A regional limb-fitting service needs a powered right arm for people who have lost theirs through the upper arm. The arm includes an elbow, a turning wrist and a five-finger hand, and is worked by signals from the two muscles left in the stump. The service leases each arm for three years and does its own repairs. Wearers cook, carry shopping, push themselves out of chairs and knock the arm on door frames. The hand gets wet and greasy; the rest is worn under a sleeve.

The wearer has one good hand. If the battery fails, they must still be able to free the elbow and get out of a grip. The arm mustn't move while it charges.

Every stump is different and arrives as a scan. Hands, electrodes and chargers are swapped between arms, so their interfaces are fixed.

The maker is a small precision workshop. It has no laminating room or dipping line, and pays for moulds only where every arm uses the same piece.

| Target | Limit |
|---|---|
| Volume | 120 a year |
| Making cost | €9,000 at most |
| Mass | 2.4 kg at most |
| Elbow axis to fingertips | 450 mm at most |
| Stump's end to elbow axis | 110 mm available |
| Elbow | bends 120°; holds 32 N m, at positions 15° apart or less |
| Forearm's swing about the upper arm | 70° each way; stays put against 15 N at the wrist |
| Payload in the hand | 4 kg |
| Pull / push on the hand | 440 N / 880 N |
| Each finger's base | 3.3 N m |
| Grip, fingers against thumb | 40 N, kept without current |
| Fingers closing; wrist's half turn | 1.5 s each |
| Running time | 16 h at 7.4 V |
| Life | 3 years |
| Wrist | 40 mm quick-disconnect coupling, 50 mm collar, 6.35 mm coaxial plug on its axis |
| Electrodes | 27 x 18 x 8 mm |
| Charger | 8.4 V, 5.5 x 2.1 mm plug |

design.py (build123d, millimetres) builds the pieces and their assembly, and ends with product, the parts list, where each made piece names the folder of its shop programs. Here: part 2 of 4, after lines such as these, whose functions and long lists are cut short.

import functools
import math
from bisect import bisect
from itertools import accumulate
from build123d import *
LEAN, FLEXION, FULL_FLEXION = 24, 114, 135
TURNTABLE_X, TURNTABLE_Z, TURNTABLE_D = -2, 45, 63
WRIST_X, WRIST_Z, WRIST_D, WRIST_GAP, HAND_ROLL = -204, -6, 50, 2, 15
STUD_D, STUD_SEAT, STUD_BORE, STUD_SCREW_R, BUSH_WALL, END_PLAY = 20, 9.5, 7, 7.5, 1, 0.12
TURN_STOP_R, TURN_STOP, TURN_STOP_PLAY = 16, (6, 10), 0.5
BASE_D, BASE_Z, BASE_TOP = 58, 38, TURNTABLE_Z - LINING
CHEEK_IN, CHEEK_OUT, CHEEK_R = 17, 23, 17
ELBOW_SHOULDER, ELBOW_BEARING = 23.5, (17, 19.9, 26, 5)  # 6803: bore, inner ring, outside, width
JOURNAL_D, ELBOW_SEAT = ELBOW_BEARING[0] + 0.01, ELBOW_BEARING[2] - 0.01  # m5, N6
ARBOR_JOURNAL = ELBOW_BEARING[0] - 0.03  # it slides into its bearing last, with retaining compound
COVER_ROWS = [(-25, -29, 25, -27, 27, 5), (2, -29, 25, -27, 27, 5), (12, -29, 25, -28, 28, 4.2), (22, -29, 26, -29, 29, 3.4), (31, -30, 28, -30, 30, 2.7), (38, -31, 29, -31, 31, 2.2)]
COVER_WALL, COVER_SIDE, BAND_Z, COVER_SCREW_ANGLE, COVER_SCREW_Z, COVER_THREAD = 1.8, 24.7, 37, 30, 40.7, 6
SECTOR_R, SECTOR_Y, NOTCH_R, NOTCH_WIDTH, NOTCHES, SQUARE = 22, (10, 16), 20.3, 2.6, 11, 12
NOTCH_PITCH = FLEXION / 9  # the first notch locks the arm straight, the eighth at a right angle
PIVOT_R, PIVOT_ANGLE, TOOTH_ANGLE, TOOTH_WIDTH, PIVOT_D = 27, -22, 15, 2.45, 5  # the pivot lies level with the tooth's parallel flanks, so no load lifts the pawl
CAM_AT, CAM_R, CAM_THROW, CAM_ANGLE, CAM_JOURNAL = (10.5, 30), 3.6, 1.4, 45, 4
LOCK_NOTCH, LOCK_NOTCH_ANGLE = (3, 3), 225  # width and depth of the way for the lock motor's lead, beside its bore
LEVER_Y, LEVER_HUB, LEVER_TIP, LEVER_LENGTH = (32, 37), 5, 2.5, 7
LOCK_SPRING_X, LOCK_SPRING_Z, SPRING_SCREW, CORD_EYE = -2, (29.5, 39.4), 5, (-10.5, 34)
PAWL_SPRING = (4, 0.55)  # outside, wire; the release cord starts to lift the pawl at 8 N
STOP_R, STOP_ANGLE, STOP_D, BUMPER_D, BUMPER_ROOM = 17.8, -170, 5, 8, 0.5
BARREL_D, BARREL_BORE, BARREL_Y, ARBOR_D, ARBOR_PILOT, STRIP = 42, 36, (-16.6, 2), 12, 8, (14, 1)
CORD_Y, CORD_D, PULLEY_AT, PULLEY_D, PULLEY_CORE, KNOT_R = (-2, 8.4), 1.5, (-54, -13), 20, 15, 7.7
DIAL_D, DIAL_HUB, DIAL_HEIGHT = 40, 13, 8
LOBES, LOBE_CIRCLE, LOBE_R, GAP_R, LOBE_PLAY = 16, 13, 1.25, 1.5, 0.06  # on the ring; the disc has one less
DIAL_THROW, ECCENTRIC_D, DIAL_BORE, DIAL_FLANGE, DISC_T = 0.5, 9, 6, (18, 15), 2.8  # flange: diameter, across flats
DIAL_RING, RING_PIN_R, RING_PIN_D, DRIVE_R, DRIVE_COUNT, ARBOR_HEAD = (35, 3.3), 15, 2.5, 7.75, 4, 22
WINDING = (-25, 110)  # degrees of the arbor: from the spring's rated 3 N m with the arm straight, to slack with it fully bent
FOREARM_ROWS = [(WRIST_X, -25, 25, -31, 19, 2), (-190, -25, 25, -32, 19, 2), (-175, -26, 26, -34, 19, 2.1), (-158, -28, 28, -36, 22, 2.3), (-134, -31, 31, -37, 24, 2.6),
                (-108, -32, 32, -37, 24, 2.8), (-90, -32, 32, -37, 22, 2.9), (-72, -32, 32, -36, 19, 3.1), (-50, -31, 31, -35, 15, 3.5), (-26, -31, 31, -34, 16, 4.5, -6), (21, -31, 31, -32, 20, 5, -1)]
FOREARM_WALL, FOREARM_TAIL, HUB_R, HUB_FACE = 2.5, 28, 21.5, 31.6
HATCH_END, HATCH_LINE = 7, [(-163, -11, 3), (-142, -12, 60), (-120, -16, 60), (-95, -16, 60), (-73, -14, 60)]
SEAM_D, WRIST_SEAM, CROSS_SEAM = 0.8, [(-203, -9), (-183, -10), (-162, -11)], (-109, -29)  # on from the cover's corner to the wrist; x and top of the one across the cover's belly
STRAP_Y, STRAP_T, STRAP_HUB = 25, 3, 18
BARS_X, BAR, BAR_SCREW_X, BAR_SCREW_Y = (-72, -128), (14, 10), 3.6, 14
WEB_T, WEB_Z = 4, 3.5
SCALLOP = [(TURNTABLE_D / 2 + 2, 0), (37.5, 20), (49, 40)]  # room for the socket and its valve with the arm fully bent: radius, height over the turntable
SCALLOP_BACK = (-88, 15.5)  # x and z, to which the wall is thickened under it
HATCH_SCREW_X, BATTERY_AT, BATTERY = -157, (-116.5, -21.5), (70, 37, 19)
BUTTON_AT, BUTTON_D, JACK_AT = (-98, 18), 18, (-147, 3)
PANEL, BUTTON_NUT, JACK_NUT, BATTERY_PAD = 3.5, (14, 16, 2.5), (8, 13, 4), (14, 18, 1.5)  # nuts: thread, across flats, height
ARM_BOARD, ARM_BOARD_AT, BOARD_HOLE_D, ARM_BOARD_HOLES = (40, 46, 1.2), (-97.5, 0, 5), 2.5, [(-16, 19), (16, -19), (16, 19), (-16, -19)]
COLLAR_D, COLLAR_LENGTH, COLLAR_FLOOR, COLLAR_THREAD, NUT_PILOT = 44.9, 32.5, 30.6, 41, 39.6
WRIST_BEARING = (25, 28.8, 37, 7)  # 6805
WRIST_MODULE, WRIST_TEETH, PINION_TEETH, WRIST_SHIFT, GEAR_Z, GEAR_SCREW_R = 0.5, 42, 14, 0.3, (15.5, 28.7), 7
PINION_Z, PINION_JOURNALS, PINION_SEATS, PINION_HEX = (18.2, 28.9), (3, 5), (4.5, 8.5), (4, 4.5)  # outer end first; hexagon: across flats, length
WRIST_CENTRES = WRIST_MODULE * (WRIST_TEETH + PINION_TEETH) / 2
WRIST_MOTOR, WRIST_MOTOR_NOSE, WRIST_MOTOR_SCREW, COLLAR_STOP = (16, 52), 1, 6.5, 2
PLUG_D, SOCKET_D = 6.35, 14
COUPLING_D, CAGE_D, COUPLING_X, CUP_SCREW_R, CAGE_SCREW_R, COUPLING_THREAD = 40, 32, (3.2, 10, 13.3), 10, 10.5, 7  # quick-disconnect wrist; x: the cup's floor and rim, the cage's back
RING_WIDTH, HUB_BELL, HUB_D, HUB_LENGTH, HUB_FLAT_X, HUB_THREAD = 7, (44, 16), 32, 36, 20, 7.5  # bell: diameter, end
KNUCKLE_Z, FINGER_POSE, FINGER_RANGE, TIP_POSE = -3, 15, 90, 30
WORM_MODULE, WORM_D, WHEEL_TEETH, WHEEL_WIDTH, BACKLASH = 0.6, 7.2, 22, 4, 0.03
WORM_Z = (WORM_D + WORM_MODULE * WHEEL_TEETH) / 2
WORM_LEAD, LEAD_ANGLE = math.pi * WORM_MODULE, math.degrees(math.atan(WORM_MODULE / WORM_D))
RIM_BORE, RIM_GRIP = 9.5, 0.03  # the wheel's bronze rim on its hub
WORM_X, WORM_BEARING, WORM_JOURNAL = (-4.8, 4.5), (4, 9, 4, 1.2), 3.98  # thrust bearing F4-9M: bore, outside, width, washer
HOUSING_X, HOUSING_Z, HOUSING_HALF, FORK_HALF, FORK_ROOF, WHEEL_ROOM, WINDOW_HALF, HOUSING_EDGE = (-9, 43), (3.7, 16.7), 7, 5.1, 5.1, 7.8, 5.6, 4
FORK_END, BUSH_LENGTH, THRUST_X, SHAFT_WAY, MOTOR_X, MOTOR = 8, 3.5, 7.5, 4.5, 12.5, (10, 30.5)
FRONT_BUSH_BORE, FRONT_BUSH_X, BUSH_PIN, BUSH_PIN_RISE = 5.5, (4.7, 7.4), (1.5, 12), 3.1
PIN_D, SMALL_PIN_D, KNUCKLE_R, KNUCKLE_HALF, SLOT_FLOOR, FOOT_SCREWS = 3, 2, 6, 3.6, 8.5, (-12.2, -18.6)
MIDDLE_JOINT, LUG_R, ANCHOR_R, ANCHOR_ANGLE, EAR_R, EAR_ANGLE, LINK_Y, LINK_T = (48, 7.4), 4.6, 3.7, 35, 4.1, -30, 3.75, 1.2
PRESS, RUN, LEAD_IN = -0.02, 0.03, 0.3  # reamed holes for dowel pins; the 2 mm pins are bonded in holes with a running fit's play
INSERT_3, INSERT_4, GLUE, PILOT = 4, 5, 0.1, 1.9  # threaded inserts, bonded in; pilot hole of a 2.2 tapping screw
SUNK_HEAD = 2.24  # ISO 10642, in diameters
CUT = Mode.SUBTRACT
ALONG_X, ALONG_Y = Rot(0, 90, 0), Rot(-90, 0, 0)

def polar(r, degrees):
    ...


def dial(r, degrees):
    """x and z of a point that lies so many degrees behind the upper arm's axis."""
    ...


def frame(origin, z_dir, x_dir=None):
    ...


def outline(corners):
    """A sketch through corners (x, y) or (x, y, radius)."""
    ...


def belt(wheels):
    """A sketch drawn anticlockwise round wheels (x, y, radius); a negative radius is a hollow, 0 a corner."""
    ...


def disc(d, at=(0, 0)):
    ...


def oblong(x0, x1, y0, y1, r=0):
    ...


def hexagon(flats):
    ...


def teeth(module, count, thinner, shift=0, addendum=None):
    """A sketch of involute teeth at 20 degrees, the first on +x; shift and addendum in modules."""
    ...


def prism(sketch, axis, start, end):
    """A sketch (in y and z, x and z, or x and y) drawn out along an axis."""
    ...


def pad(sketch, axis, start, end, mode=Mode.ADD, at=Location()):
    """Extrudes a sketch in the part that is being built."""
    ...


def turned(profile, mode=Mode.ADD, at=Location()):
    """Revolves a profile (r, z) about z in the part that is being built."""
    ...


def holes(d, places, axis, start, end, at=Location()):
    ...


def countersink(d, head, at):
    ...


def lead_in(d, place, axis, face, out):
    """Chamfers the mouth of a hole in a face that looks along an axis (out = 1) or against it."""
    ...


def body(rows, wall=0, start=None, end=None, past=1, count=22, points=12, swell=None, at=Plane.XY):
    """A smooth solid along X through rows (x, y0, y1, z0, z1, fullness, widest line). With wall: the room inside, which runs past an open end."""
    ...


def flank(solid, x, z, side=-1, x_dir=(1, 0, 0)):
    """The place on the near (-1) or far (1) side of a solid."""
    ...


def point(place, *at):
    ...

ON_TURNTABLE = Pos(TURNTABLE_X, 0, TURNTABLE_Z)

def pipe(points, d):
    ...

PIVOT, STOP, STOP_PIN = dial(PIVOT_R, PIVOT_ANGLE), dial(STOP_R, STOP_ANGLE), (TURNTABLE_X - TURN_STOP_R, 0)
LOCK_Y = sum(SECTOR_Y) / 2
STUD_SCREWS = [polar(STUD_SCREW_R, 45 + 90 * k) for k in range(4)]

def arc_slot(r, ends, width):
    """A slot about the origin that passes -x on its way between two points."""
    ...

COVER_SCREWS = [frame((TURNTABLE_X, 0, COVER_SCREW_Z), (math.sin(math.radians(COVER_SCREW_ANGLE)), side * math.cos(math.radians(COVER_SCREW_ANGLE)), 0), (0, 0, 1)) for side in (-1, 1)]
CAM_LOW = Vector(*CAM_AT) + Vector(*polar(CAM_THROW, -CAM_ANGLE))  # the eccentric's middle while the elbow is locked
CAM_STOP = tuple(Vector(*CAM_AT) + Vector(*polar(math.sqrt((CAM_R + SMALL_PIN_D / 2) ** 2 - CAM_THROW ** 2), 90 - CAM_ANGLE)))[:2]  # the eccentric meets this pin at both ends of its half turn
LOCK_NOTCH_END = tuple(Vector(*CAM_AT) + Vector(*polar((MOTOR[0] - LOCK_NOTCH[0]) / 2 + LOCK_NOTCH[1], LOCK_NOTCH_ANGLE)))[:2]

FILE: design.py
def make_yoke():
    cheek = belt([(*STOP, STOP_D), (0, 0, CHEEK_R), (CHEEK_R, BASE_Z + 1, 0), (-CHEEK_R, BASE_Z + 1, 0), (0, 0, CHEEK_R)])
    with BuildPart() as part:
        pad(disc(BASE_D, (TURNTABLE_X, 0)), "Z", BASE_Z, BASE_TOP)
        for side in (-1, 1):
            pad(cheek, "Y", side * CHEEK_IN, side * CHEEK_OUT)
            holes(ELBOW_SEAT, [(0, 0)], "Y", side * (CHEEK_OUT - ELBOW_BEARING[3]), side * 30)
            lead_in(ELBOW_SEAT, (0, 0), "Y", side * CHEEK_OUT, side)
        pad(disc(BASE_D, (TURNTABLE_X, 0)), "Z", -BASE_TOP, BASE_TOP, Mode.INTERSECT)
        holes(ELBOW_SHOULDER, [(0, 0)], "Y", -30, 30)
        holes(PIVOT_D + PRESS, [PIVOT], "Y", -30, 30)
        holes(MOTOR[0], [CAM_AT], "Y", -30, 0)
        pad(belt([(*place, LOCK_NOTCH[0] / 2) for place in (CAM_AT, LOCK_NOTCH_END)]), "Y", -30, 0, CUT)
        holes(CAM_JOURNAL, [CAM_AT], "Y", 0, 30)
        holes(SMALL_PIN_D + RUN, [CAM_STOP], "Y", 0, 30)
        holes(STOP_D + PRESS, [STOP], "Y", 0, 30)
        holes(STUD_SEAT, [(TURNTABLE_X, 0)], "Z", BASE_Z, BASE_TOP)
        holes(3, STUD_SCREWS, "Z", BASE_Z, BASE_TOP, Pos(TURNTABLE_X, 0))
        holes(TURN_STOP[0] + PRESS, [STOP_PIN], "Z", BASE_Z, BASE_TOP)
        holes(SPRING_SCREW, [(LOCK_SPRING_X, LOCK_Y)], "Z", BASE_Z, BASE_TOP)
        for d, place, axis, face, out in ((PIVOT_D, PIVOT, "Y", -CHEEK_OUT, -1), (MOTOR[0], CAM_AT, "Y", -CHEEK_OUT, -1), (STOP_D, STOP, "Y", CHEEK_OUT, 1), (TURN_STOP[0], STOP_PIN, "Z", BASE_TOP, 1),
                                          (STUD_SEAT, (TURNTABLE_X, 0), "Z", BASE_TOP, 1)):
            lead_in(d, place, axis, face, out)
        for seat in COVER_SCREWS:
            holes(2.5, [(0, 0)], "Z", BASE_D / 2 - COVER_THREAD, BASE_D, seat)
    return part.part


def cover_body(wall):
    rows = [(z, -y1, -y0, x0, x1, n, 0) for z, x0, x1, y0, y1, n in COVER_ROWS]
    relief = [disc(2 * (HUB_R + 1.2 + wall)), outline([(-60, -40), (40, -40), (40, 10 + wall), (14, 14 + wall), (4, 23 + 1.2 * wall, 10), (-15, 32 + 1.2 * wall, 20), (-23, 41 + 1.4 * wall), (-60, 41)])]
    solid = body(rows, wall, start=(25, "y"), past=0, at=Plane((0, 0, 0), (0, 0, 1), (1, 0, 0)))
    return solid.cut(*(prism(sketch, "Y", side * (COVER_SIDE - wall * 0.9), side * 40) for sketch in relief for side in (-1, 1)))


@functools.cache
def elbow_cover():
    with BuildPart() as part:
        add(cover_body(0))
        pad(disc(TURNTABLE_D, (TURNTABLE_X, 0)), "Z", BAND_Z, TURNTABLE_Z - 0.4)
        chamfer([e for e in part.edges().filter_by(GeomType.CIRCLE) if abs(e.radius - TURNTABLE_D / 2) < 1e-6 and e.center().Z > BASE_TOP], 0.5)
        pad(disc(2 * LEVER_HUB, CAM_AT), "Y", 20, LEVER_Y[0] - 0.4)
        add(cover_body(COVER_WALL), mode=CUT)
        holes(CAM_JOURNAL + 0.6, [CAM_AT], "Y", 0, 40)
        holes(BASE_D + 0.3, [(TURNTABLE_X, 0)], "Z", BASE_Z - 0.2, TURNTABLE_Z)
        holes(21, [(0, 0)], "Y", 0, 40)
        holes(2 * STOP_FLANGE[0] + 1, [(0, 0)], "Y", -40, 0)
        pad(outline([(-50, 35), (-50, -40), (30, -40), (0, 0), (-20, 35)]), "Y", 0, SECTOR_Y[0], CUT)
        pad(outline([(-50, 32), (-50, -40), (30, -40), (30, -8), (0, 0)]), "Y", CORD_Y[0] - 1.5, 0, CUT)
        holes(2.5, [(LOCK_Y, CORD_EYE[1])], "X", -45, -20)
        for seat in COVER_SCREWS:
            holes(2.8, [(0, 0)], "Z", 20, 40, seat)
            holes(5.2, [(0, 0)], "Z", TURNTABLE_D / 2 - 0.6, 40, seat)
    return part.part


def make_elbow_cover(side):
    with BuildPart() as part:
        add(elbow_cover())
        pad(oblong(-60, 60, -60, 60), "Y", side * 0.05, -side * 40, CUT)
    return part.part


def seen_from_forearm(angle, flexion):
    return angle - flexion + 90


PILOT_FLOOR, HUB_FLARE, END_THREAD, SQUARE_END = 7.6, 0.8, 10, STRAP_Y + STRAP_T - 0.3  # the square ends short of the cap, which clamps the strap
CORD_SLOT, CORD_LINE, CORD_FLOOR = 2.2, 22, 1.2  # with the arm straight the balance cord runs through the axis, at this slope, and gives no lift
SECTOR_HUB = [(ARBOR_PILOT / 2, BARREL_Y[1] + 0.3), (7, BARREL_Y[1] + 0.3), (7, SECTOR_Y[0] - HUB_FLARE), (7 + HUB_FLARE, SECTOR_Y[0]), (SECTOR_R, SECTOR_Y[0]), (SECTOR_R, SECTOR_Y[1]),
              (9.8 + HUB_FLARE, SECTOR_Y[1]), (9.8, SECTOR_Y[1] + HUB_FLARE), (9.8, CHEEK_OUT - ELBOW_BEARING[3]),
              (JOURNAL_D / 2, CHEEK_OUT - ELBOW_BEARING[3]), (JOURNAL_D / 2, SQUARE_END), (0, SQUARE_END), (0, PILOT_FLOOR), (ARBOR_PILOT / 2, PILOT_FLOOR)]
SQUARE_ROOT, SQUARE_FILLET = STRAP_Y - 0.6, 0.5


def make_sector():
    ends, inner = [seen_from_forearm(STOP_ANGLE, flexion) for flexion in (0, FULL_FLEXION)], STOP_R - BUMPER_ROOM
    with BuildPart() as part:
        turned(SECTOR_HUB, at=ALONG_Y)
        for k in range(NOTCHES):
            angle = seen_from_forearm(TOOTH_ANGLE, k * NOTCH_PITCH)
            pad(belt([(*dial(r, angle), NOTCH_WIDTH / 2) for r in (NOTCH_R, SECTOR_R + 2)]), "Y", 0, CHEEK_IN, CUT)
        pad(belt([(*dial(inner, ends[0]), BUMPER_D / 2), (*dial(27, ends[0]), BUMPER_D / 2), (*dial(70, sum(ends) / 2), 1), (*dial(27, ends[1]), BUMPER_D / 2), (*dial(inner, ends[1]), BUMPER_D / 2),
                  (0, 0, BUMPER_D / 2 - inner + 0.01)]), "Y", SECTOR_Y[0], SECTOR_Y[1], CUT)
        half = SQUARE / 2 - 0.02
        round_square = prism(disc(20), "Y", SQUARE_ROOT, 30).cut(prism(oblong(-half, half, -half, half, 0.6), "Y", 0, 30)).solid()
        add(round_square.fillet(SQUARE_FILLET, round_square.faces().sort_by(Axis.Y)[0].inner_wires()[0].edges()), mode=CUT)
        holes(5, [(0, 0)], "Y", STRAP_Y + STRAP_T - END_THREAD, 30)
        pad(oblong(-20, 20, -CORD_FLOOR, 20), "Y", CORD_Y[1] - CORD_SLOT / 2, CORD_Y[1] + CORD_SLOT / 2, CUT, Rot(0, -CORD_LINE, 0))
    return part.part


PAWL_Y = (SECTOR_Y[0], CHEEK_IN - 0.2)


def make_pawl():
    on_tooth = lambda across, r: tuple(Vector(*dial(r, TOOTH_ANGLE)) + Vector(*dial(across, TOOTH_ANGLE + 90)))[:2]
    on_face = lambda along, off: tuple(CAM_LOW + Vector(*polar(CAM_R + 0.02 + off, 180 - CAM_ANGLE)) + Vector(*polar(along, 90 - CAM_ANGLE)))[:2]
    x, z, half, seat = LOCK_SPRING_X, LOCK_SPRING_Z[0], TOOTH_WIDTH / 2, PAWL_SPRING[0] / 2 + 0.2
    with BuildPart() as part:
        pad(belt([(*PIVOT, 4.2), (*on_tooth(-half - 1.3, SECTOR_R + 0.5), -1.3), *[(*on_tooth(side * (half - 0.6), NOTCH_R + 0.3), 0.6) for side in (-1, 1)], (*on_tooth(half - 1, SECTOR_R + 0.2), 1),
                  (*on_face(-2.8, -3.8), -3.8), (*on_face(1, 0.7), 0.7), (x + seat + 3, z + 1.4, 1), (x + seat, z + 1.3, -1.3), (x - seat, z + 1.3, -1.3), (*CORD_EYE, 2.6)]), "Y", *PAWL_Y)
        holes(PIVOT_D + RUN, [PIVOT], "Y", 0, 20)
        holes(2, [CORD_EYE], "Y", 0, 20)
    return part.part


CAM_FACE, CAM_FLAT = MOTOR[1] - CHEEK_OUT, 1.4  # where the lock motor's gearhead ends, with its tail flush in the cheek
CAM_BLANK = [(0, CAM_FACE + 0.3), (CAM_R + CAM_THROW + 0.1, CAM_FACE + 0.3), (CAM_R + CAM_THROW + 0.1, CHEEK_IN - 0.1), (CAM_JOURNAL / 2 - 0.02, CHEEK_IN - 0.1), (CAM_JOURNAL / 2 - 0.02, LEVER_Y[1] - 0.4), (1.6, LEVER_Y[1]), (0, LEVER_Y[1])]


def make_lock_cam():
    with BuildPart() as part:
        turned(CAM_BLANK)
        pad(disc(2 * CAM_R, (CAM_THROW, 0)), "Z", 0, LEVER_Y[1], Mode.INTERSECT)
        pad(oblong(-9, 9, -0.8, 0.8), "Z", 0, CAM_FACE + 2.9, CUT)
        pad(oblong(CAM_FLAT, 9, -9, 9), "Z", LEVER_Y[0] + 0.3, 40, CUT)
    return part.part


def make_lock_lever():
    """Locks and frees the elbow without power, and shows which it is; freed, the eccentric rests on its stop past centre."""
    with BuildPart() as part:
        pad(belt([(0, 0, LEVER_HUB), (-LEVER_LENGTH, 0, LEVER_TIP)]), "Z", *LEVER_Y)
        holes(CAM_JOURNAL, [(0, 0)], "Z", *LEVER_Y)
        holes(2.5, [(0, sum(LEVER_Y) / 2)], "X", 0, 9)
    return part.part


ANCHOR_SLEEVE = [(PIVOT_D / 2 + 0.05, 0.2 - CHEEK_IN), (4, 0.2 - CHEEK_IN), (4, CORD_Y[1] - 0.8), (3.4, CORD_Y[1] - 0.8), (3.4, CORD_Y[1] + 0.8), (4, CORD_Y[1] + 0.8), (4, SECTOR_Y[0] - 0.1), (PIVOT_D / 2 + 0.05, SECTOR_Y[0] - 0.1)]
ELBOW_SPACER = [(ELBOW_BEARING[0] / 2 + 0.05, CHEEK_OUT), (9.8, CHEEK_OUT), (9.8, STRAP_Y), (ELBOW_BEARING[0] / 2 + 0.05, STRAP_Y)]
END_CAP = [(2.75, 0), (10, 0), (10, 3.2), (9, 4.2), (5.6, 4.2), (2.75, 1.35)]
ARBOR_FACE, STOP_FLANGE = -STRAP_Y - STRAP_T, (16.5, 0.3 - STRAP_Y, -CHEEK_OUT - 0.3)  # flange: radius, faces
ARBOR = [(0, ARBOR_FACE), (ARBOR_HEAD / 2 - 0.4, ARBOR_FACE), (ARBOR_HEAD / 2 - 0.02, ARBOR_FACE + 0.4), (ARBOR_HEAD / 2 - 0.02, 0.05 - STRAP_Y), (12.5, 0.05 - STRAP_Y), (12.5, STOP_FLANGE[1]), STOP_FLANGE[:2], STOP_FLANGE[::2],
         (9.8, STOP_FLANGE[2]), (9.8, -CHEEK_OUT), (ARBOR_JOURNAL / 2, -CHEEK_OUT), (ARBOR_JOURNAL / 2, BARREL_Y[0] - 0.5), (8.1, BARREL_Y[0] - 0.1), (ARBOR_D / 2 - 0.02, BARREL_Y[0] - 0.1), (ARBOR_D / 2 - 0.02, BARREL_Y[1] - 0.2),
         (ARBOR_D / 2 - 0.4, BARREL_Y[1] + 0.1), (ARBOR_PILOT / 2 - 0.02, BARREL_Y[1] + 0.1), (ARBOR_PILOT / 2 - 0.02, PILOT_FLOOR - 0.8), (ARBOR_PILOT / 2 - 0.4, PILOT_FLOOR - 0.4), (0, PILOT_FLOOR - 0.4)]
SPRING_Y, LID_Y, HOOK_R, HOOK_PIN = BARREL_Y[0] + 2, BARREL_Y[1] - 2, BARREL_BORE / 2 - 1.1, (2.5, 18)
EYE_D = HOOK_PIN[0] + 2 * STRIP[1] + 0.1
BARREL = [(ARBOR_D / 2, BARREL_Y[0]), (BARREL_D / 2, BARREL_Y[0]), (BARREL_D / 2, CORD_Y[0] - 1), (BARREL_D / 2 - 0.8, CORD_Y[0] - 1), (BARREL_D / 2 - 0.8, CORD_Y[0] + 1), (BARREL_D / 2, CORD_Y[0] + 1), (BARREL_D / 2, BARREL_Y[1]),
          (19.5, BARREL_Y[1]), (19.5, LID_Y), (BARREL_BORE / 2, LID_Y), (BARREL_BORE / 2, SPRING_Y), (ARBOR_D / 2, SPRING_Y)]
BARREL_LID = [(ARBOR_D / 2, LID_Y), (19.2, LID_Y), (19.54, LID_Y + 0.4), (19.54, BARREL_Y[1]), (ARBOR_D / 2, BARREL_Y[1])]


def make_round(profile):
    """A plain turned piece."""
    with BuildPart() as part:
        turned(profile)
    return part.part


DRIVE_DEPTH, DRIVE_HOLE, SCREW_PILOT, SCREW_DEPTH, TANG_GROOVE, TANG_FLOOR = 3.3, PIN_D + 2 * DIAL_THROW + RUN, 2.5, 10.5, 2.5, ARBOR_PILOT / 2 + 0.2
DRIVE_PINS, RING_PINS = [polar(DRIVE_R, 360 * k / DRIVE_COUNT) for k in range(DRIVE_COUNT)], [(side * RING_PIN_R, 0) for side in (1, -1)]


def make_arbor():
    """The winding pin runs in the gap of its flange."""
    r = RING_PIN_D / 2 + 0.25
    first, last = (180 - end + side * math.degrees(0.25 / RING_PIN_R) for end, side in zip(WINDING[::-1], (1, -1)))
    with BuildPart() as part:
        turned(ARBOR)
        holes(4, [(0, 0)], "Z", ARBOR_FACE, ARBOR_FACE + SCREW_DEPTH)
        holes(DIAL_BORE, [(0, 0)], "Z", ARBOR_FACE, ARBOR_FACE + SCREW_PILOT)
        holes(DRIVE_HOLE, DRIVE_PINS, "Z", ARBOR_FACE, ARBOR_FACE + DRIVE_DEPTH)
        pad(belt([(*polar(RING_PIN_R, first), r), (*polar(20, first), r), (*polar(70, (first + last) / 2), 1), (*polar(20, last), r), (*polar(RING_PIN_R, last), r), (0, 0, r + 0.01 - RING_PIN_R)]), "Z", *STOP_FLANGE[1:], CUT)
        pad(belt([(0, y, TANG_GROOVE / 2) for y in (SPRING_Y + TANG_GROOVE / 2, BARREL_Y[1] + 2)]), "X", TANG_FLOOR, 9, CUT)
    return part.part


def make_barrel():
    with BuildPart() as part:
        turned(BARREL)
        holes(EYE_D + 0.2, [(HOOK_R, 0)], "Z", SPRING_Y, LID_Y + 0.1)
        holes(HOOK_PIN[0] + RUN, [(HOOK_R, 0)], "Z", BARREL_Y[0], SPRING_Y)
        holes(2, [(0, CORD_Y[0])], "X", 0, -BARREL_D)
    return part.part


def make_barrel_lid():
    with BuildPart() as part:
        turned(BARREL_LID)
        holes(HOOK_PIN[0] + RUN, [(HOOK_R, 0)], "Z", LID_Y, BARREL_Y[1])
    return part.part


def make_balance_spring():
    """Five turns of strip, 12 N mm a degree; its inner tang lies in the arbor's groove, and its outer end is rolled round a pin through the barrel's floor and lid."""
    (width, thick), first = STRIP, ARBOR_D / 2 + 0.8
    last, span = HOOK_R - EYE_D / 2 + thick / 2 + 0.1, (SPRING_Y + 0.3, SPRING_Y + 0.3 + width)
    coil = lambda off, k: Vector(*polar(first + (last - first) * k / 20 + off, 90 * k))
    sides = [[Edge.make_three_point_arc(coil(off, k), coil(off, k + 0.5), coil(off, k + 1)) for k in range(20)] for off in (-thick / 2, thick / 2)]
    ends = [Edge.make_line(coil(-thick / 2, k), coil(thick / 2, k)) for k in (0, 20)]
    with BuildPart() as part:
        pad(Face(Wire([*sides[0], *sides[1], *ends])), "Z", *span)
        pad(oblong(TANG_FLOOR + 0.2, first + 0.2, -1.2, 1.2), "Z", SPRING_Y + 1, span[1])
        pad(disc(EYE_D, (HOOK_R, 0)), "Z", *span)
        holes(EYE_D - 2 * thick, [(HOOK_R, 0)], "Z", *span)
    return part.part


DIAL_UNDER, RING_FACE, DISC_Y = -HUB_FACE - 0.2, ARBOR_FACE - DIAL_RING[1], (ARBOR_FACE - 0.1 - DISC_T, ARBOR_FACE - 0.1)
DIAL_TOP, FLANGE_Y = DIAL_UNDER - DIAL_HEIGHT, (DIAL_UNDER - 2, DISC_Y[0] - 0.15)
HUB_RELIEF, HUB_SEAT, SPANNER_DEPTH, WAVE_GAP = 1.3, ARBOR_FACE + SCREW_PILOT, 1.2, 0.7
HUB_SCREW = [(0, DIAL_TOP), (DIAL_HUB / 2 - 0.5, DIAL_TOP), (DIAL_HUB / 2, DIAL_TOP + 0.5), (DIAL_HUB / 2, FLANGE_Y[0] - WAVE_GAP), (DIAL_BORE / 2 - 0.02, FLANGE_Y[0] - WAVE_GAP), (DIAL_BORE / 2 - 0.02, HUB_SEAT - LEAD_IN),
             (DIAL_BORE / 2 - LEAD_IN, HUB_SEAT), (1.5, HUB_SEAT), (1.5, HUB_SEAT + HUB_RELIEF), (2, HUB_SEAT + HUB_RELIEF), (2, HUB_SEAT + 6), (1.5, HUB_SEAT + 6.5), (0, HUB_SEAT + 6.5)]
SPANNER_HOLES = [(side * 4.4, 0) for side in (-1, 1)]


def make_hub_screw():
    with BuildPart() as part:
        turned(HUB_SCREW)
        holes(1.5, SPANNER_HOLES, "Z", DIAL_TOP, DIAL_TOP + SPANNER_DEPTH)
    return part.part


def make_dial_ring():
    half = math.pi / LOBES
    gaps = LOBE_CIRCLE * math.cos(half) - math.sqrt((GAP_R + LOBE_R + 0.01) ** 2 - (LOBE_CIRCLE * math.sin(half)) ** 2)
    with BuildPart() as part:
        pad(disc(DIAL_RING[0]), "Z", RING_FACE, ARBOR_FACE)
        pad(belt([(*polar(gaps, 180 * k / LOBES), GAP_R) if k % 2 else (*polar(LOBE_CIRCLE, 180 * k / LOBES), -LOBE_R) for k in range(2 * LOBES)]), "Z", RING_FACE, ARBOR_FACE, CUT)
        holes(RING_PIN_D + PRESS, RING_PINS, "Z", RING_FACE, ARBOR_FACE)
    return part.part


def make_cycloid_disc():
    def flank_at(angle):
        lobe, throw = Vector(*polar(LOBE_CIRCLE, angle)), Vector(*polar(DIAL_THROW, LOBES * angle))
        return lobe - throw - (lobe - throw * LOBES).normalized() * (LOBE_R + LOBE_PLAY)
    count, shares = LOBES - 1, (0, 0.04, 0.09, 0.17, 0.32, 0.5, 0.68, 0.83, 0.91, 0.96, 1)
    lobes = [Edge.make_spline([flank_at(360 * (k + share) / count) for share in shares], [Vector(*polar(1, 90 + 360 * end / count)) for end in (k, k + 1)]) for k in range(count)]
    with BuildPart() as part:
        pad(Face(Wire(lobes)), "Z", *DISC_Y)
        holes(ECCENTRIC_D + RUN, [(0, 0)], "Z", *DISC_Y)
        holes(PIN_D + PRESS, DRIVE_PINS, "Z", *DISC_Y)
    return part.part


def dial_flange(more=0):
    d, flats = DIAL_FLANGE
    return (disc(d + 2 * more) & oblong(-d, d, -flats / 2 - more, flats / 2 + more)).face()


def make_dial_eccentric():
    with BuildPart() as part:
        pad(dial_flange(), "Z", *FLANGE_Y)
        pad(disc(ECCENTRIC_D, (DIAL_THROW, 0)), "Z", FLANGE_Y[1], ARBOR_FACE)
        holes(DIAL_BORE, [(0, 0)], "Z", FLANGE_Y[0], ARBOR_FACE)
        lead_in(DIAL_BORE, (0, 0), "Z", FLANGE_Y[0], -1)
    return part.part


def make_dial():
    under, r = DIAL_UNDER, DIAL_D / 2
    with BuildPart() as part:
        turned([(DIAL_HUB / 2 + 0.3, under), (r, under), (r, under - 2.4, 0.6), (r - 1.4, under - 2.4), (r - 2.4, DIAL_TOP, 3.6), (11.5, DIAL_TOP, 3), (9.5, DIAL_TOP + 2.4, 0.8),
                (8, DIAL_TOP + 2.4), (8, DIAL_TOP + 0.2), (DIAL_HUB / 2 + 0.3, DIAL_TOP + 0.2)])
        for k in range(4):
            for side in (-1, 1):
                pad(oblong(9.5, r + 1, side * 0.7, side * 3), "Z", DIAL_TOP - 1, under - 3, CUT, Rot(0, 0, 90 * k))
        pad(dial_flange(GLUE), "Z", FLANGE_Y[0], under, CUT)
    return part.part


# ================================================================ Forearm
AXLE_SHOULDER, AXLE_THREAD, BAR_THREAD = CORD_Y[0] - 3, 7, 7
PULLEY_AXLE = [(0, -STRAP_Y), (4, -STRAP_Y), (4, AXLE_SHOULDER), (2.97, AXLE_SHOULDER), (2.97, STRAP_Y - 0.4), (2.6, STRAP_Y), (0, STRAP_Y)]
PULLEY = [(3, AXLE_SHOULDER + 0.2), (PULLEY_D / 2, AXLE_SHOULDER + 0.2), *[(d / 2, y + dy) for y in CORD_Y for d, dy in ((PULLEY_D, -CORD_D), (PULLEY_CORE, -CORD_D), (PULLEY_CORE, CORD_D), (PULLEY_D, CORD_D))], (PULLEY_D / 2, CORD_Y[1] + 3),
          (4.6, CORD_Y[1] + 3), (4.6, STRAP_Y - 0.2), (3, STRAP_Y - 0.2)]
STRAP_SCREWS = [PULLEY_AT] + [(x + side * BAR_SCREW_X, WRIST_Z) for x in BARS_X for side in (-1, 1)]
BAR_TOP, BAR_SEAT = WRIST_Z + BAR[1] / 2, 4.2 - BAR[1] / 2


def make_pulley():
    with BuildPart() as part:
        turned(PULLEY)
        holes(2, [(KNOT_R, 0)], "Z", AXLE_SHOULDER, CORD_Y[1] + 3)  # each cord is knotted behind its flange
    return part.part


def make_pulley_axle():
    with BuildPart() as part:
        turned(PULLEY_AXLE)
        for side in (-1, 1):
            holes(3, [(0, 0)], "Z", side * STRAP_Y, side * (STRAP_Y - AXLE_THREAD))
    return part.part


def strap_outline():
    return belt([(0, 0, STRAP_HUB), (-34, 24, -21), (BARS_X[1] - BAR_SCREW_X, WRIST_Z, 5.5), (*PULLEY_AT, 5.5)])


def make_forearm_strap(side):
    """Flat, with its outer face at z = STRAP_T; the near one (-1) bears the arbor and the dial's ring, the far one has the sector's square."""
    flat = Rot(0, 180, 0) if side > 0 else Location()
    with BuildPart() as part:
        pad(strap_outline(), "Z", 0, -side * STRAP_T, at=flat)
        holes(3.4, STRAP_SCREWS, "Z", -5, 5, flat)
        for x, z in STRAP_SCREWS:
            countersink(3.4, SUNK_HEAD * 3, Pos(-side * x, z, STRAP_T))
        if side > 0:
            pad(oblong(-SQUARE / 2, SQUARE / 2, -SQUARE / 2, SQUARE / 2), "Z", -5, 5, CUT)
        else:
            holes(ARBOR_HEAD, [(0, 0)], "Z", -5, 5)
            holes(RING_PIN_D + GLUE, RING_PINS[:1], "Z", -5, 5)
            holes(RING_PIN_D + RUN, RING_PINS[1:], "Z", -5, 5)
    return part.part

def make_cross_bar():
    with BuildPart() as part:
        Box(BAR[0], 2 * STRAP_Y, BAR[1])
        holes(4.5, [(0, side * BAR_SCREW_Y) for side in (-1, 1)], "Z", -9, 9)
        holes(7.5, [(0, side * BAR_SCREW_Y) for side in (-1, 1)], "Z", -9, BAR_SEAT)
        holes(3, [(0, 0)], "Z", -9, 9)
        for side in (-1, 1):
            holes(3, [(x, 0) for x in (-BAR_SCREW_X, BAR_SCREW_X)], "Y", side * STRAP_Y, side * (STRAP_Y - BAR_THREAD))
    return part.part


@functools.cache
def forearm_body(wall=0):
    return body(FOREARM_ROWS, wall, end=(FOREARM_TAIL, "y"), count=34)


@functools.cache
def forearm_wall():
    with BuildPart() as part:
        add(forearm_body())
        add(forearm_body(FOREARM_WALL), mode=CUT)
        pad(outline([(-47, -9), (1, -9), (1, -45), (40, -45), (40, 40), (-47, 40)]), "Y", -STRAP_Y - 0.3, STRAP_Y + 0.3, CUT)
        pad(outline([(-50, 30), (-42, 10.5, 8), (-15, 10.5), (0, 0), (19, 0), (40, 14), (40, 30)]), "Y", -40, 40, CUT)
        holes(2 * -COVER_ROWS[0][0] + 2, [(0, 0)], "Y", -STRAP_Y - 0.3, STRAP_Y + 0.3)
        holes(TURNTABLE_D + 4, [(TURNTABLE_X, 0)], "Z", BAND_Z - 5, 70, Rot(0, 90 - FULL_FLEXION, 0))
        for side in (-1, 1):
            pad(disc(2 * HUB_R), "Y", side * (STRAP_Y + STRAP_T), side * HUB_FACE)
        pad(outline([(-138, -12.2), (-138, 0.2), (-34, 3.5), (-26, 5.2), (-20, 9.2), (-20, 30), (40, 30), (40, -19.2), (-60, -19.2)]), "Y", -STRAP_Y - STRAP_T - 0.25, STRAP_Y + STRAP_T + 0.25, CUT)
    return part.part


def hatch(gap):
    """All that lies under the seam of the lower cover."""
    line = [(x - gap * (k == 0), z + gap, r) for k, (x, z, r) in enumerate(HATCH_LINE)]
    return prism(outline([(line[0][0], -50), *line, (40, line[-1][1]), (40, -50)]), "Y", -40, 40).cut(prism(disc(2 * HUB_R + 0.5 - 2 * gap), "Y", -50, 50))


@functools.cache
def button_seat():
    return flank(forearm_body(), *BUTTON_AT) * Pos(0, 0, -1.4)


@functools.cache
def jack_seat():
    return flank(forearm_body(), *JACK_AT, 1) * Pos(0, 0, -1)


ARM_BOARD_SEAT = frame(ARM_BOARD_AT, (0, 0, -1), (1, 0, 0))
FRAME_SCREWS = [(x, side * BAR_SCREW_Y) for x in BARS_X for side in (-1, 1)]
LUG_Z = -32


def make_forearm_shell():
    board_screws = [tuple(point(ARM_BOARD_SEAT, *p, 0))[:2] for p in ARM_BOARD_HOLES]
    bosses = [prism(disc(9, p), "Z", BAR_TOP, 30) for p in FRAME_SCREWS] + [prism(disc(5.5, p), "Z", ARM_BOARD_AT[2], 30) for p in board_screws] + [prism(oblong(-170, -163.5, -5, 5), "Z", -40, LUG_Z + 1)]
    round_motor = prism(belt([(0, z, WRIST_MOTOR[0] / 2 + 1) for z in (WRIST_Z, WRIST_Z + WRIST_CENTRES)]), "X", WRIST_X, BARS_X[1] + WEB_T)
    webs = [prism(oblong(-40, 40, WEB_Z, 30), "X", x - WEB_T / 2, x + WEB_T / 2).cut(round_motor) for x in BARS_X]  # they spread the frame screws' pull into the walls
    backing = prism(oblong(SCALLOP_BACK[0], BARS_X[0], -BAR_SCREW_Y, BAR_SCREW_Y), "Z", SCALLOP_BACK[1], 30)
    on_wrist, end = Pos(WRIST_X, 0, WRIST_Z) * ALONG_X, COLLAR_LENGTH + COLLAR_STOP
    sleeve = on_wrist * prism(disc(70), "Z", 0, end)  # the collar is bonded all round in it, against a shoulder
    with BuildPart() as part:
        add(forearm_wall())
        add(hatch(0.15), mode=CUT)
        add([pipe([flank(forearm_body(), x, z, side).position for x, z in WRIST_SEAM], SEAM_D) for side in (-1, 1)], mode=CUT)
        add([boss & forearm_body(1.2) for boss in [*bosses, *webs, backing, sleeve]])
        turned([(0, 0), *SCALLOP, (0, SCALLOP[-1][1])], CUT, Rot(0, 90 - FULL_FLEXION, 0) * ON_TURNTABLE)
        pad(belt([(HATCH_SCREW_X, 0, 4), (-166, 0, 4)]), "Z", LUG_Z, LUG_Z + 5)
        holes(INSERT_3 + GLUE, [(HATCH_SCREW_X, 0)], "Z", LUG_Z, LUG_Z + 5)
        holes(INSERT_4 + GLUE, FRAME_SCREWS, "Z", BAR_TOP, BAR_TOP + 9.5)
        holes(PILOT, board_screws, "Z", ARM_BOARD_AT[2], ARM_BOARD_AT[2] + 6.5)
        holes(DIAL_RING[0] + 0.6, [(0, 0)], "Y", -40, 0)
        holes(20.5, [(0, 0)], "Y", 0, 40)
        turned([(0, -1), (COLLAR_D / 2 + 1.5, -1), (COLLAR_D / 2 + GLUE, 0.4), (COLLAR_D / 2 + GLUE, COLLAR_LENGTH), (COLLAR_D / 2 - 3, COLLAR_LENGTH), (COLLAR_D / 2 - 3, end + 1), (0, end + 1)], CUT, on_wrist)
        holes(WRIST_MOTOR[0] + 2, [(0, WRIST_Z + WRIST_CENTRES)], "X", WRIST_X + COLLAR_LENGTH - 1, WRIST_X + end + 1)
        for seat, flange, (barrel, flats, _) in ((button_seat(), BUTTON_D, BUTTON_NUT), (jack_seat(), 10, JACK_NUT)):
            pad(disc(1.2 * flats), "Z", -0.4, -PANEL, at=seat)
            holes(1.2 * flats, [(0, 0)], "Z", -PANEL, -9, seat)
            holes(flange + 0.3, [(0, 0)], "Z", 0, 4, seat)
            holes(barrel + 0.2, [(0, 0)], "Z", 1, -9, seat)
    return part.part


def battery_outline(gap=0):
    _, width, high = BATTERY
    return belt([(side * (width - high) / 2, BATTERY_AT[1], high / 2 + gap) for side in (-1, 1)])


def make_battery_cover():
    x, z, half = *BATTERY_AT, BATTERY[0] / 2
    ribs = [prism(oblong(-22, 22, -45, z + 2), "X", x + at - 1, x + at + 1) for at in (-half + 8, 0, half - 8)] + [prism(oblong(-16, -6, -45, z).mirror(Plane.YZ) if y > 0 else oblong(-16, -6, -45, z), "X", x + end * half, x + end * (half + 1.8)) for end in (-1, 1) for y in (-1, 1)]
    bosses = [prism(disc(9, (BARS_X[0], 0)), "Z", -45, WRIST_Z - BAR[1] / 2), prism(disc(9, (HATCH_SCREW_X, 0)), "Z", -45, LUG_Z)]
    with BuildPart() as part:
        add(forearm_wall())
        add(hatch(-0.15), mode=Mode.INTERSECT)
        pad(oblong(-40, 40, -40, 0), "X", HATCH_END, 40, CUT)
        add(prism(oblong(-40, 40, -45, CROSS_SEAM[1]), "X", CROSS_SEAM[0], CROSS_SEAM[0] + SEAM_D).cut(forearm_body(SEAM_D / 2)), mode=CUT)
        add([piece & forearm_body(1.2) for piece in ribs + bosses])
        pad(battery_outline(0.1), "X", x - half - 0.1, x + half + 0.1, CUT)
        holes(3.4, [(BARS_X[0], 0), (HATCH_SCREW_X, 0)], "Z", -45, 0)
        holes(6.2, [(BARS_X[0], 0)], "Z", -45, WRIST_Z - BAR[1] / 2 - 3)
        holes(6.2, [(HATCH_SCREW_X, 0)], "Z", -45, LUG_Z - 2)
    return part.part


def make_battery():
    with BuildPart() as part:
        pad(battery_outline(), "X", BATTERY_AT[0] - BATTERY[0] / 2, BATTERY_AT[0] + BATTERY[0] / 2)
    return part.part


def make_battery_pad():
    """Squeezed by a third between the battery and the front cross bar."""
    length, width, thick = BATTERY_PAD
    with BuildPart() as part:
        pad(oblong(-length / 2, length / 2, -width / 2, width / 2, 2), "Z", 0, thick)
    return part.part


POWER_BUTTON = [(0, -7), (7, -7), (7, 0), (BUTTON_D / 2, 0), (BUTTON_D / 2, 2, 0.7), (7.2, 2), (7.2, 1.2), (6.7, 1.2), (6.7, 1.9, 0.4), (3, 1.6, 9), (0, 1.6)]
CHARGING_SOCKET = [(0, -12), (4, -12), (4, 0), (5, 0), (5, 1.2), (2.9, 1.2), (2.9, -8), (1, -8), (1, 0), (0, 0)]


def make_board(size, places, d):
    with BuildPart() as part:
        pad(oblong(-size[0] / 2, size[0] / 2, -size[1] / 2, size[1] / 2, 3), "Z", 0, size[2])
        holes(d, places, "Z", -1, 3)
    return part.part


# ================================================================ Wrist rotator
BEARINGS_END = 2 * WRIST_BEARING[3]
COLLAR_GROOVES, COLLAR_RELIEF, NUT_RELIEF, PLUG_SEAT = (11, 17, 23), (6, 8), (-0.1, 1.5), 9
GEAR_ROOM, WEB_FACE, COLLAR_POCKET = 22.2, GEAR_Z[0] + 0.2, (16.7, 7, 118)  # pocket: radius, width, degrees to each side
COLLAR = [(COLLAR_THREAD / 2, 0), (COLLAR_D / 2, 0), *[(COLLAR_D / 2 - depth, z + dz) for z in COLLAR_GROOVES for depth, dz in ((0, 0), (0.6, 0), (0.6, 2), (0, 2))], (COLLAR_D / 2, COLLAR_LENGTH - 0.8), (COLLAR_D / 2 - 0.8, COLLAR_LENGTH),
          ((PLUG_SEAT + RUN) / 2, COLLAR_LENGTH), ((PLUG_SEAT + RUN) / 2, COLLAR_FLOOR), (GEAR_ROOM / 2, COLLAR_FLOOR), (GEAR_ROOM / 2, WEB_FACE), (17.5, WEB_FACE), (17.5, BEARINGS_END), (NUT_PILOT / 2, BEARINGS_END), (NUT_PILOT / 2, COLLAR_RELIEF[1]),
          *[(COLLAR_THREAD / 2 + 0.2, z) for z in COLLAR_RELIEF[::-1]], (COLLAR_THREAD / 2, COLLAR_RELIEF[0])]
RING_NUT = [(16.5, -1.6), (WRIST_D / 2 - 0.8, -1.6), (WRIST_D / 2 - 0.4, -1.2), (WRIST_D / 2 - 0.4, NUT_RELIEF[0]), *[(NUT_PILOT / 2 - 0.015, z) for z in NUT_RELIEF], (COLLAR_THREAD / 2, NUT_RELIEF[1]),
            (COLLAR_THREAD / 2, COLLAR_RELIEF[0]), (NUT_PILOT / 2 - 0.015, COLLAR_RELIEF[0] + 0.7), (NUT_PILOT / 2 - 0.015, BEARINGS_END - 0.6), (NUT_PILOT / 2 - LEAD_IN, BEARINGS_END - 0.3),
            (WRIST_BEARING[2] / 2 + LEAD_IN, BEARINGS_END - 0.3), (WRIST_BEARING[2] / 2, BEARINGS_END - 0.6), (WRIST_BEARING[2] / 2, 0), (16.5, 0)]
NUT_HOLES = [(0, side * 22) for side in (-1, 1)]
PILOT_D, SPINDLE_BORE, SPINDLE_MOUTH, GEAR_THREAD, WRIST_BACKLASH, SPINDLE_FACE = 9, 6.8, 15, 6, 0.05, BEARINGS_END - 0.1
SPINDLE = [(SPINDLE_MOUTH / 2 + LEAD_IN, -WRIST_GAP), (14.2, -WRIST_GAP), (14.2, 0), (WRIST_BEARING[0] / 2, 0), (WRIST_BEARING[0] / 2, SPINDLE_FACE - 0.5), (12, SPINDLE_FACE),
           (PILOT_D / 2 - 0.01, SPINDLE_FACE), (PILOT_D / 2 - 0.01, 21.6), (4.1, 22), (SPINDLE_BORE / 2, 22), (SPINDLE_BORE / 2, 0.3), (SPINDLE_MOUTH / 2, 0.3), (SPINDLE_MOUTH / 2, LEAD_IN - WRIST_GAP)]
GEAR_SCREWS, GEAR_PIN, GEAR_PIN_Z = [polar(GEAR_SCREW_R, 120 * k) for k in range(3)], polar(GEAR_SCREW_R, 60), SPINDLE_FACE - 6
MOTOR_SCREWS, MOTOR_SCREW_Z = [(WRIST_CENTRES, side * WRIST_MOTOR_SCREW) for side in (-1, 1)], COLLAR_LENGTH - 2.5
CUP_SCREWS, CAGE_SCREWS = ([polar(r, 180 + 120 * k) for k in range(3)] for r in (CUP_SCREW_R, CAGE_SCREW_R))
PINION_BUSHES = [[(bore / 2, start), (seat / 2 - 0.2, start), (seat / 2 + 0.01, start + 0.3), (seat / 2 + 0.01, end), (bore / 2, end)]
                 for bore, seat, (start, end) in zip(PINION_JOURNALS, PINION_SEATS, ((WEB_FACE, PINION_Z[0]), (PINION_Z[1], COLLAR_LENGTH - WRIST_MOTOR_NOSE)))]


def make_collar():
    """The pinion runs between two bushes in it, bored in one set-up."""
    r, width, half = COLLAR_POCKET
    with BuildPart() as part:
        turned(COLLAR)
        holes(PINION_SEATS[0], [(WRIST_CENTRES, 0)], "Z", WEB_FACE, COLLAR_LENGTH)
        holes(PINION_SEATS[1], [(WRIST_CENTRES, 0)], "Z", PINION_Z[0], COLLAR_LENGTH)
        holes(1.7, MOTOR_SCREWS, "Z", MOTOR_SCREW_Z, COLLAR_LENGTH)
        holes(3.3, MOTOR_SCREWS, "Z", BEARINGS_END, MOTOR_SCREW_Z)
        pad(arc_slot(r, [polar(r, 180 + side * half) for side in (-1, 1)], width), "Z", PINION_Z[0], COLLAR_LENGTH, CUT)
    return part.part


def make_ring_nut():
    """It carries both bearings, and clamps them against the collar's shoulder."""
    with BuildPart() as part:
        turned(RING_NUT)
        holes(2, NUT_HOLES, "Z", -3, 0)
    return part.part


def make_spindle():
    with BuildPart() as part:
        turned(SPINDLE)
        holes(2.5, GEAR_SCREWS, "Z", SPINDLE_FACE - GEAR_THREAD, SPINDLE_FACE)
        holes(PIN_D + PRESS, [GEAR_PIN], "Z", GEAR_PIN_Z, SPINDLE_FACE)
        holes(3, CUP_SCREWS, "Z", -WRIST_GAP, COUPLING_THREAD - 1 - WRIST_GAP)
    return part.part


def make_coupling(cage):
    """The cup on the spindle, or the cage on the hand, which a firm turn past its ratchet's stop sets free. Its balls, lock ring and ratchet lie inside the unit."""
    (floor, rim, back), r, inner = COUPLING_X, COUPLING_D / 2, CAGE_D / 2
    cup = [(4, -2), (SPINDLE_MOUTH / 2 - 0.02, -2), (SPINDLE_MOUTH / 2 - 0.02, 0), (r - 0.5, 0), (r - 0.5, rim - 0.5), (r - 1, rim), (inner + 0.5, rim), (inner, rim - 0.5), (inner, floor), (4, floor)]
    plug = [(SOCKET_D / 2 + 0.2, floor + 0.2), (inner - 0.8, floor + 0.2), (inner - 0.02, floor + 1), (inner - 0.02, rim), (r - 0.02, rim), (r - 0.02, back - 0.5), (r - 0.5, back), (SOCKET_D / 2 + 0.2, back)]
    with BuildPart() as part:
        turned(plug if cage else cup)
        for place in CAGE_SCREWS if cage else CUP_SCREWS:
            holes(3.4, [place], "Z", -3, back)
            countersink(3.4, SUNK_HEAD * 3, Pos(*place, floor + 0.2) * Rot(180, 0, 0) if cage else Pos(*place, floor))
    return part.part


def make_spindle_washer():
    with BuildPart() as part:
        pad(disc(28.4), "Z", BEARINGS_END, GEAR_Z[0])
        holes(PILOT_D + 0.2, [(0, 0)], "Z", 0, 30)
        holes(2.7, GEAR_SCREWS, "Z", 0, 30)
        pad(belt([(*place, PIN_D / 2 + 0.1) for place in ((0, 0), GEAR_PIN)]), "Z", 0, 30, CUT)
    return part.part


def make_wrist_gear():
    """Case-hardened like its pinion. At the drive's 1.7 N m the flanks bear 820 MPa; at the 6 N m that the back-stop holds at rest, 1530, and the roots 390."""
    with BuildPart() as part:
        pad(teeth(WRIST_MODULE, WRIST_TEETH, WRIST_BACKLASH, -WRIST_SHIFT), "Z", *GEAR_Z)
        holes(PILOT_D, [(0, 0)], "Z", *GEAR_Z)
        holes(2.7, GEAR_SCREWS, "Z", *GEAR_Z)
        holes(PIN_D + RUN, [GEAR_PIN], "Z", *GEAR_Z)
    return part.part


def make_wrist_motor():
    (d, length), nose = WRIST_MOTOR, PINION_SEATS[1] / 2 - 0.01
    with BuildPart() as part:
        turned([(3.05, -WRIST_MOTOR_NOSE), (nose, -WRIST_MOTOR_NOSE), (nose, 0), (d / 2, 0), (d / 2, 22), (d / 2 - 0.3, 22), (d / 2 - 0.3, length), (0, length), (0, 7), (3.05, 7)])
        holes(1.6, [(0, y) for _, y in MOTOR_SCREWS], "Z", 0, 4)
    return part.part


def make_wrist_motor_shaft():
    """It gives torque only: the pinion's hexagon floats in it."""
    flats, length = PINION_HEX
    with BuildPart() as part:
        pad(disc(6), "Z", 0.1 - WRIST_MOTOR_NOSE, 6.9)
        pad(hexagon(flats + 0.04), "Z", -WRIST_MOTOR_NOSE, length + 0.3 - WRIST_MOTOR_NOSE, CUT)
    return part.part


HEX_ROOT, PINION_TIP = COLLAR_LENGTH - WRIST_MOTOR_NOSE, WRIST_MODULE * (PINION_TEETH / 2 + 1 + WRIST_SHIFT)
TEETH_Z, (OUTER_JOURNAL, INNER_JOURNAL) = (PINION_Z[0] + 0.05, PINION_Z[1] - 0.05), ((d - RUN) / 2 for d in PINION_JOURNALS)
PINION_BLANK = [(0, WEB_FACE + 0.1), (OUTER_JOURNAL - 0.2, WEB_FACE + 0.1), (OUTER_JOURNAL, WEB_FACE + 0.3), (OUTER_JOURNAL, TEETH_Z[0]), (PINION_TIP, TEETH_Z[0]), (PINION_TIP, TEETH_Z[1]), (INNER_JOURNAL, TEETH_Z[1]),
                (INNER_JOURNAL, HEX_ROOT + PINION_HEX[1] - 0.7), (INNER_JOURNAL - 0.7, HEX_ROOT + PINION_HEX[1]), (0, HEX_ROOT + PINION_HEX[1])]


def make_wrist_pinion():
    with BuildPart() as part:
        pad(disc(2 * OUTER_JOURNAL), "Z", WEB_FACE, TEETH_Z[0])
        pad(teeth(WRIST_MODULE, PINION_TEETH, WRIST_BACKLASH, WRIST_SHIFT), "Z", *TEETH_Z)
        pad(disc(2 * INNER_JOURNAL), "Z", TEETH_Z[1], HEX_ROOT)
        pad(hexagon(PINION_HEX[0]), "Z", HEX_ROOT, HEX_ROOT + PINION_HEX[1])
        turned([(r + 1 if r == PINION_TIP else r + 0.01 * bool(r), z) for r, z in PINION_BLANK], Mode.INTERSECT)
    return part.part


COAXIAL_PLUG = [(0, -17), (2, -17), (PLUG_D / 2, -15.8), *[(PLUG_D / 2 - depth, z + dz) for z in (-14, -11.5, -9) for depth, dz in ((0, 0), (0.2, 0), (0.2, 0.6), (0, 0.6))], (PLUG_D / 2, COLLAR_FLOOR - 1), (PLUG_SEAT / 2, COLLAR_FLOOR - 1), (PLUG_SEAT / 2, COLLAR_LENGTH),
                (5.5, COLLAR_LENGTH), (5.5, COLLAR_LENGTH + 2), (0, COLLAR_LENGTH + 2)]
COAXIAL_SOCKET = [(PLUG_D / 2 + 0.03, 4), (SOCKET_D / 2, 4), (SOCKET_D / 2, HUB_FLAT_X), (0, HUB_FLAT_X), (0, 16), (PLUG_D / 2 + 0.03, 16)]


# ================================================================ Digits
def throat(z):
    """How far the wheel's teeth rise round the worm, in modules, so far from its middle."""
    return (WORM_TIP - math.sqrt(WORM_TIP ** 2 - z ** 2)) / WORM_MODULE


RIM_TIP, RIM_THROAT = WORM_MODULE * (WHEEL_TEETH / 2 + 1.5), WORM_D / 2 - WORM_MODULE
RIM_BLANK = [(RIM_BORE / 2, -WHEEL_WIDTH / 2), (RIM_TIP, -WHEEL_WIDTH / 2), (RIM_TIP, WHEEL_WIDTH / 2), (RIM_BORE / 2, WHEEL_WIDTH / 2)]


def make_wheel():
    """A throated bronze rim, run in with its worm and packed in grease: its flanks bear 450 MPa in a stalled grip.
    Two teeth share the load until it is halfway down the flank: 80 MPa at the root in that grip, and 310 of the 450 that the bronze yields at when the hub slips."""
    twist = math.degrees(math.tan(math.radians(LEAD_ANGLE)) / (WORM_MODULE * WHEEL_TEETH / 2))
    levels = [WHEEL_WIDTH * k / 4 for k in range(-2, 3)]
    with BuildPart() as part:
        add(Solid.make_loft([(Pos(0, 0, z) * Rot(0, 0, twist * z) * teeth(WORM_MODULE, WHEEL_TEETH, BACKLASH / 2, throat(z), 1.3 + throat(z) / 2 + abs(z) / 10)).outer_wire() for z in levels]))
        turned(RIM_BLANK, Mode.INTERSECT)
        Torus(WORM_Z, RIM_THROAT, mode=CUT)
    return part.part


WHEEL_HUB = [((PIN_D + RUN) / 2, -WHEEL_WIDTH / 2), (RIM_BORE / 2 - 0.1, -WHEEL_WIDTH / 2), ((RIM_BORE + RIM_GRIP) / 2, 0.2 - WHEEL_WIDTH / 2), ((RIM_BORE + RIM_GRIP) / 2, WHEEL_WIDTH / 2), ((PIN_D + RUN) / 2, WHEEL_WIDTH / 2)]


def make_wheel_hub():
    """The overload release. Each is ground to its rim and pressed in with molybdenum paste, so that the rim slips at 4 N m;
    the digit then gives way as far as its knuckle's shoulder."""
    with BuildPart() as part:
        turned(WHEEL_HUB)
        pad(belt([(x, 0, (SMALL_PIN_D + RUN) / 2) for x in (ANCHOR_R, RIM_BORE)]), "Z", -3, 3, CUT)
    return part.part


WORM_TIP, WORM_ROOT, WORM_NECK = WORM_D / 2 + WORM_MODULE, WORM_D / 2 - 1.25 * WORM_MODULE, 2.7
WORM_GROOVE = WORM_LEAD / 2 + BACKLASH / 2 - 2.5 * WORM_MODULE * math.tan(math.radians(20))  # its width at the root
BUSH_END, THRUST_END = HOUSING_X[0] + BUSH_LENGTH, THRUST_X + WORM_BEARING[2]
WORM_BLANK = [(0, HOUSING_X[0] + 0.3), (1.2, HOUSING_X[0] + 0.3), (1.48, HOUSING_X[0] + 0.6), (1.48, BUSH_END + 0.05), (WORM_NECK, BUSH_END + 0.05), (WORM_NECK, WORM_X[0]), (WORM_TIP, WORM_X[0]),
              (WORM_TIP, WORM_X[1]), ((FRONT_BUSH_BORE - RUN) / 2, WORM_X[1]), ((FRONT_BUSH_BORE - RUN) / 2, THRUST_X),
              (WORM_JOURNAL / 2, THRUST_X), (WORM_JOURNAL / 2, MOTOR_X - 0.4), (1.8, MOTOR_X - 0.2), (0, MOTOR_X - 0.2)]
WORM_BUSH = [(1.5, HOUSING_X[0]), (WORM_BEARING[1] / 2, HOUSING_X[0]), (WORM_BEARING[1] / 2, BUSH_END - 0.4), (4.25, BUSH_END), (1.5, BUSH_END)]
FRONT_BUSH = [(FRONT_BUSH_BORE / 2, FRONT_BUSH_X[0]), (WORM_BEARING[1] / 2, FRONT_BUSH_X[0]), (WORM_BEARING[1] / 2, FRONT_BUSH_X[1] - LEAD_IN), (WORM_BEARING[1] / 2 - LEAD_IN, FRONT_BUSH_X[1]), (FRONT_BUSH_BORE / 2, FRONT_BUSH_X[1])]
TANG, BUSH_PIN_X = 2.8, HOUSING_X[0] + BUSH_LENGTH / 2


def make_worm_bush():
    """It takes the worm's thrust when the digit is pushed shut, and is drilled through together with its housing for a spring pin."""
    with BuildPart() as part:
        turned(WORM_BUSH)
        holes(BUSH_PIN[0], [(-BUSH_PIN_RISE, BUSH_PIN_X)], "Y", -9, 9)
    return part.part


def make_worm():
    """Single start, right hand. It runs in a bronze bush at each end of its thread, at 5 to 7 MPa in a stalled grip; the gearmotor's tang lies in the slot."""
    flare = (WORM_TIP + 0.1 - WORM_ROOT) * math.tan(math.radians(20))
    groove = Plane.XZ * outline([(WORM_ROOT, -WORM_GROOVE / 2), (WORM_TIP + 0.1, -WORM_GROOVE / 2 - flare), (WORM_TIP + 0.1, WORM_GROOVE / 2 + flare), (WORM_ROOT, WORM_GROOVE / 2)])
    turn = Solid.sweep(groove, Wire([Edge.make_helix(WORM_LEAD, WORM_LEAD, WORM_D / 2)]), is_frenet=True)
    with BuildPart() as part:
        turned(WORM_BLANK, at=Rot(0, 0, 45))
        for k in range(-3, 3):
            add(Pos(0, 0, k * WORM_LEAD) * turn, mode=CUT)
        pad(oblong(-3, 3, -0.8, 0.8), "Z", MOTOR_X - TANG - 0.1, MOTOR_X, CUT)
    return part.part


def make_gearmotor():
    d, length = MOTOR
    with BuildPart() as part:
        turned([(1.55, 0), (d / 2 - 0.3, 0), (d / 2 - 0.02, 0.3), (d / 2 - 0.02, 14), (d / 2 - 0.15, 14), (d / 2 - 0.15, 14.4), (d / 2 - 0.02, 14.4), (d / 2 - 0.02, length), (0, length), (0, 4), (1.55, 4)])
    return part.part


def make_gearmotor_shaft():
    with BuildPart() as part:
        pad(disc(3), "Z", -TANG, 3.9)
        for side in (-1, 1):
            pad(oblong(-2, 2, side * 0.78, side * 2), "Z", -TANG, -0.1, CUT)
    return part.part


def drive_housing(x1, nose):
    """What a digit and the thumb's swivel share: cheeks round the wheel, and bores for worm and gearmotor."""
    x0, (z0, z1) = HOUSING_X[0], HOUSING_Z
    pad(belt([(0, 0, KNUCKLE_R), (9.5, z0 - 3.1, -3.1), *nose, (x1, z1, 0), (x0 + 2, z1 - 2, 2), (x0 + 1.5, z0 + 1.5, 1.5)]), "Y", -HOUSING_HALF, HOUSING_HALF)
    for d, start, end in ((WORM_BEARING[1] + RUN, x0, THRUST_END), (SHAFT_WAY, THRUST_END, MOTOR_X), (MOTOR[0], MOTOR_X, 60)):
        holes(d, [(0, WORM_Z)], "X", start, end)
    lead_in(WORM_BEARING[1] + RUN, (0, WORM_Z), "X", x0, -1)
    holes(BUSH_PIN[0], [(BUSH_PIN_X, WORM_Z + BUSH_PIN_RISE)], "Y", -9, 9)


def round_back(y, z, r, start, end):
    """Rounds the long edge at y, z."""
    side = math.copysign(1, y)
    add(prism(oblong(y - side * r, y + side, z - r, z + 1), "X", start, end).cut(prism(disc(2 * r, (y - side * r, z - r)), "X", start, end)), mode=CUT)


ANCHOR = polar(ANCHOR_R, ANCHOR_ANGLE)
ANCHOR_POSED = polar(ANCHOR_R, ANCHOR_ANGLE + FINGER_POSE)
EAR = polar(EAR_R, EAR_ANGLE)
EAR_POSED = tuple(Vector(*MIDDLE_JOINT) + Vector(*polar(EAR_R, EAR_ANGLE - TIP_POSE)))[:2]
LINK_LENGTH, LANE = math.dist(ANCHOR_POSED, EAR_POSED), (3.4, 5.6)
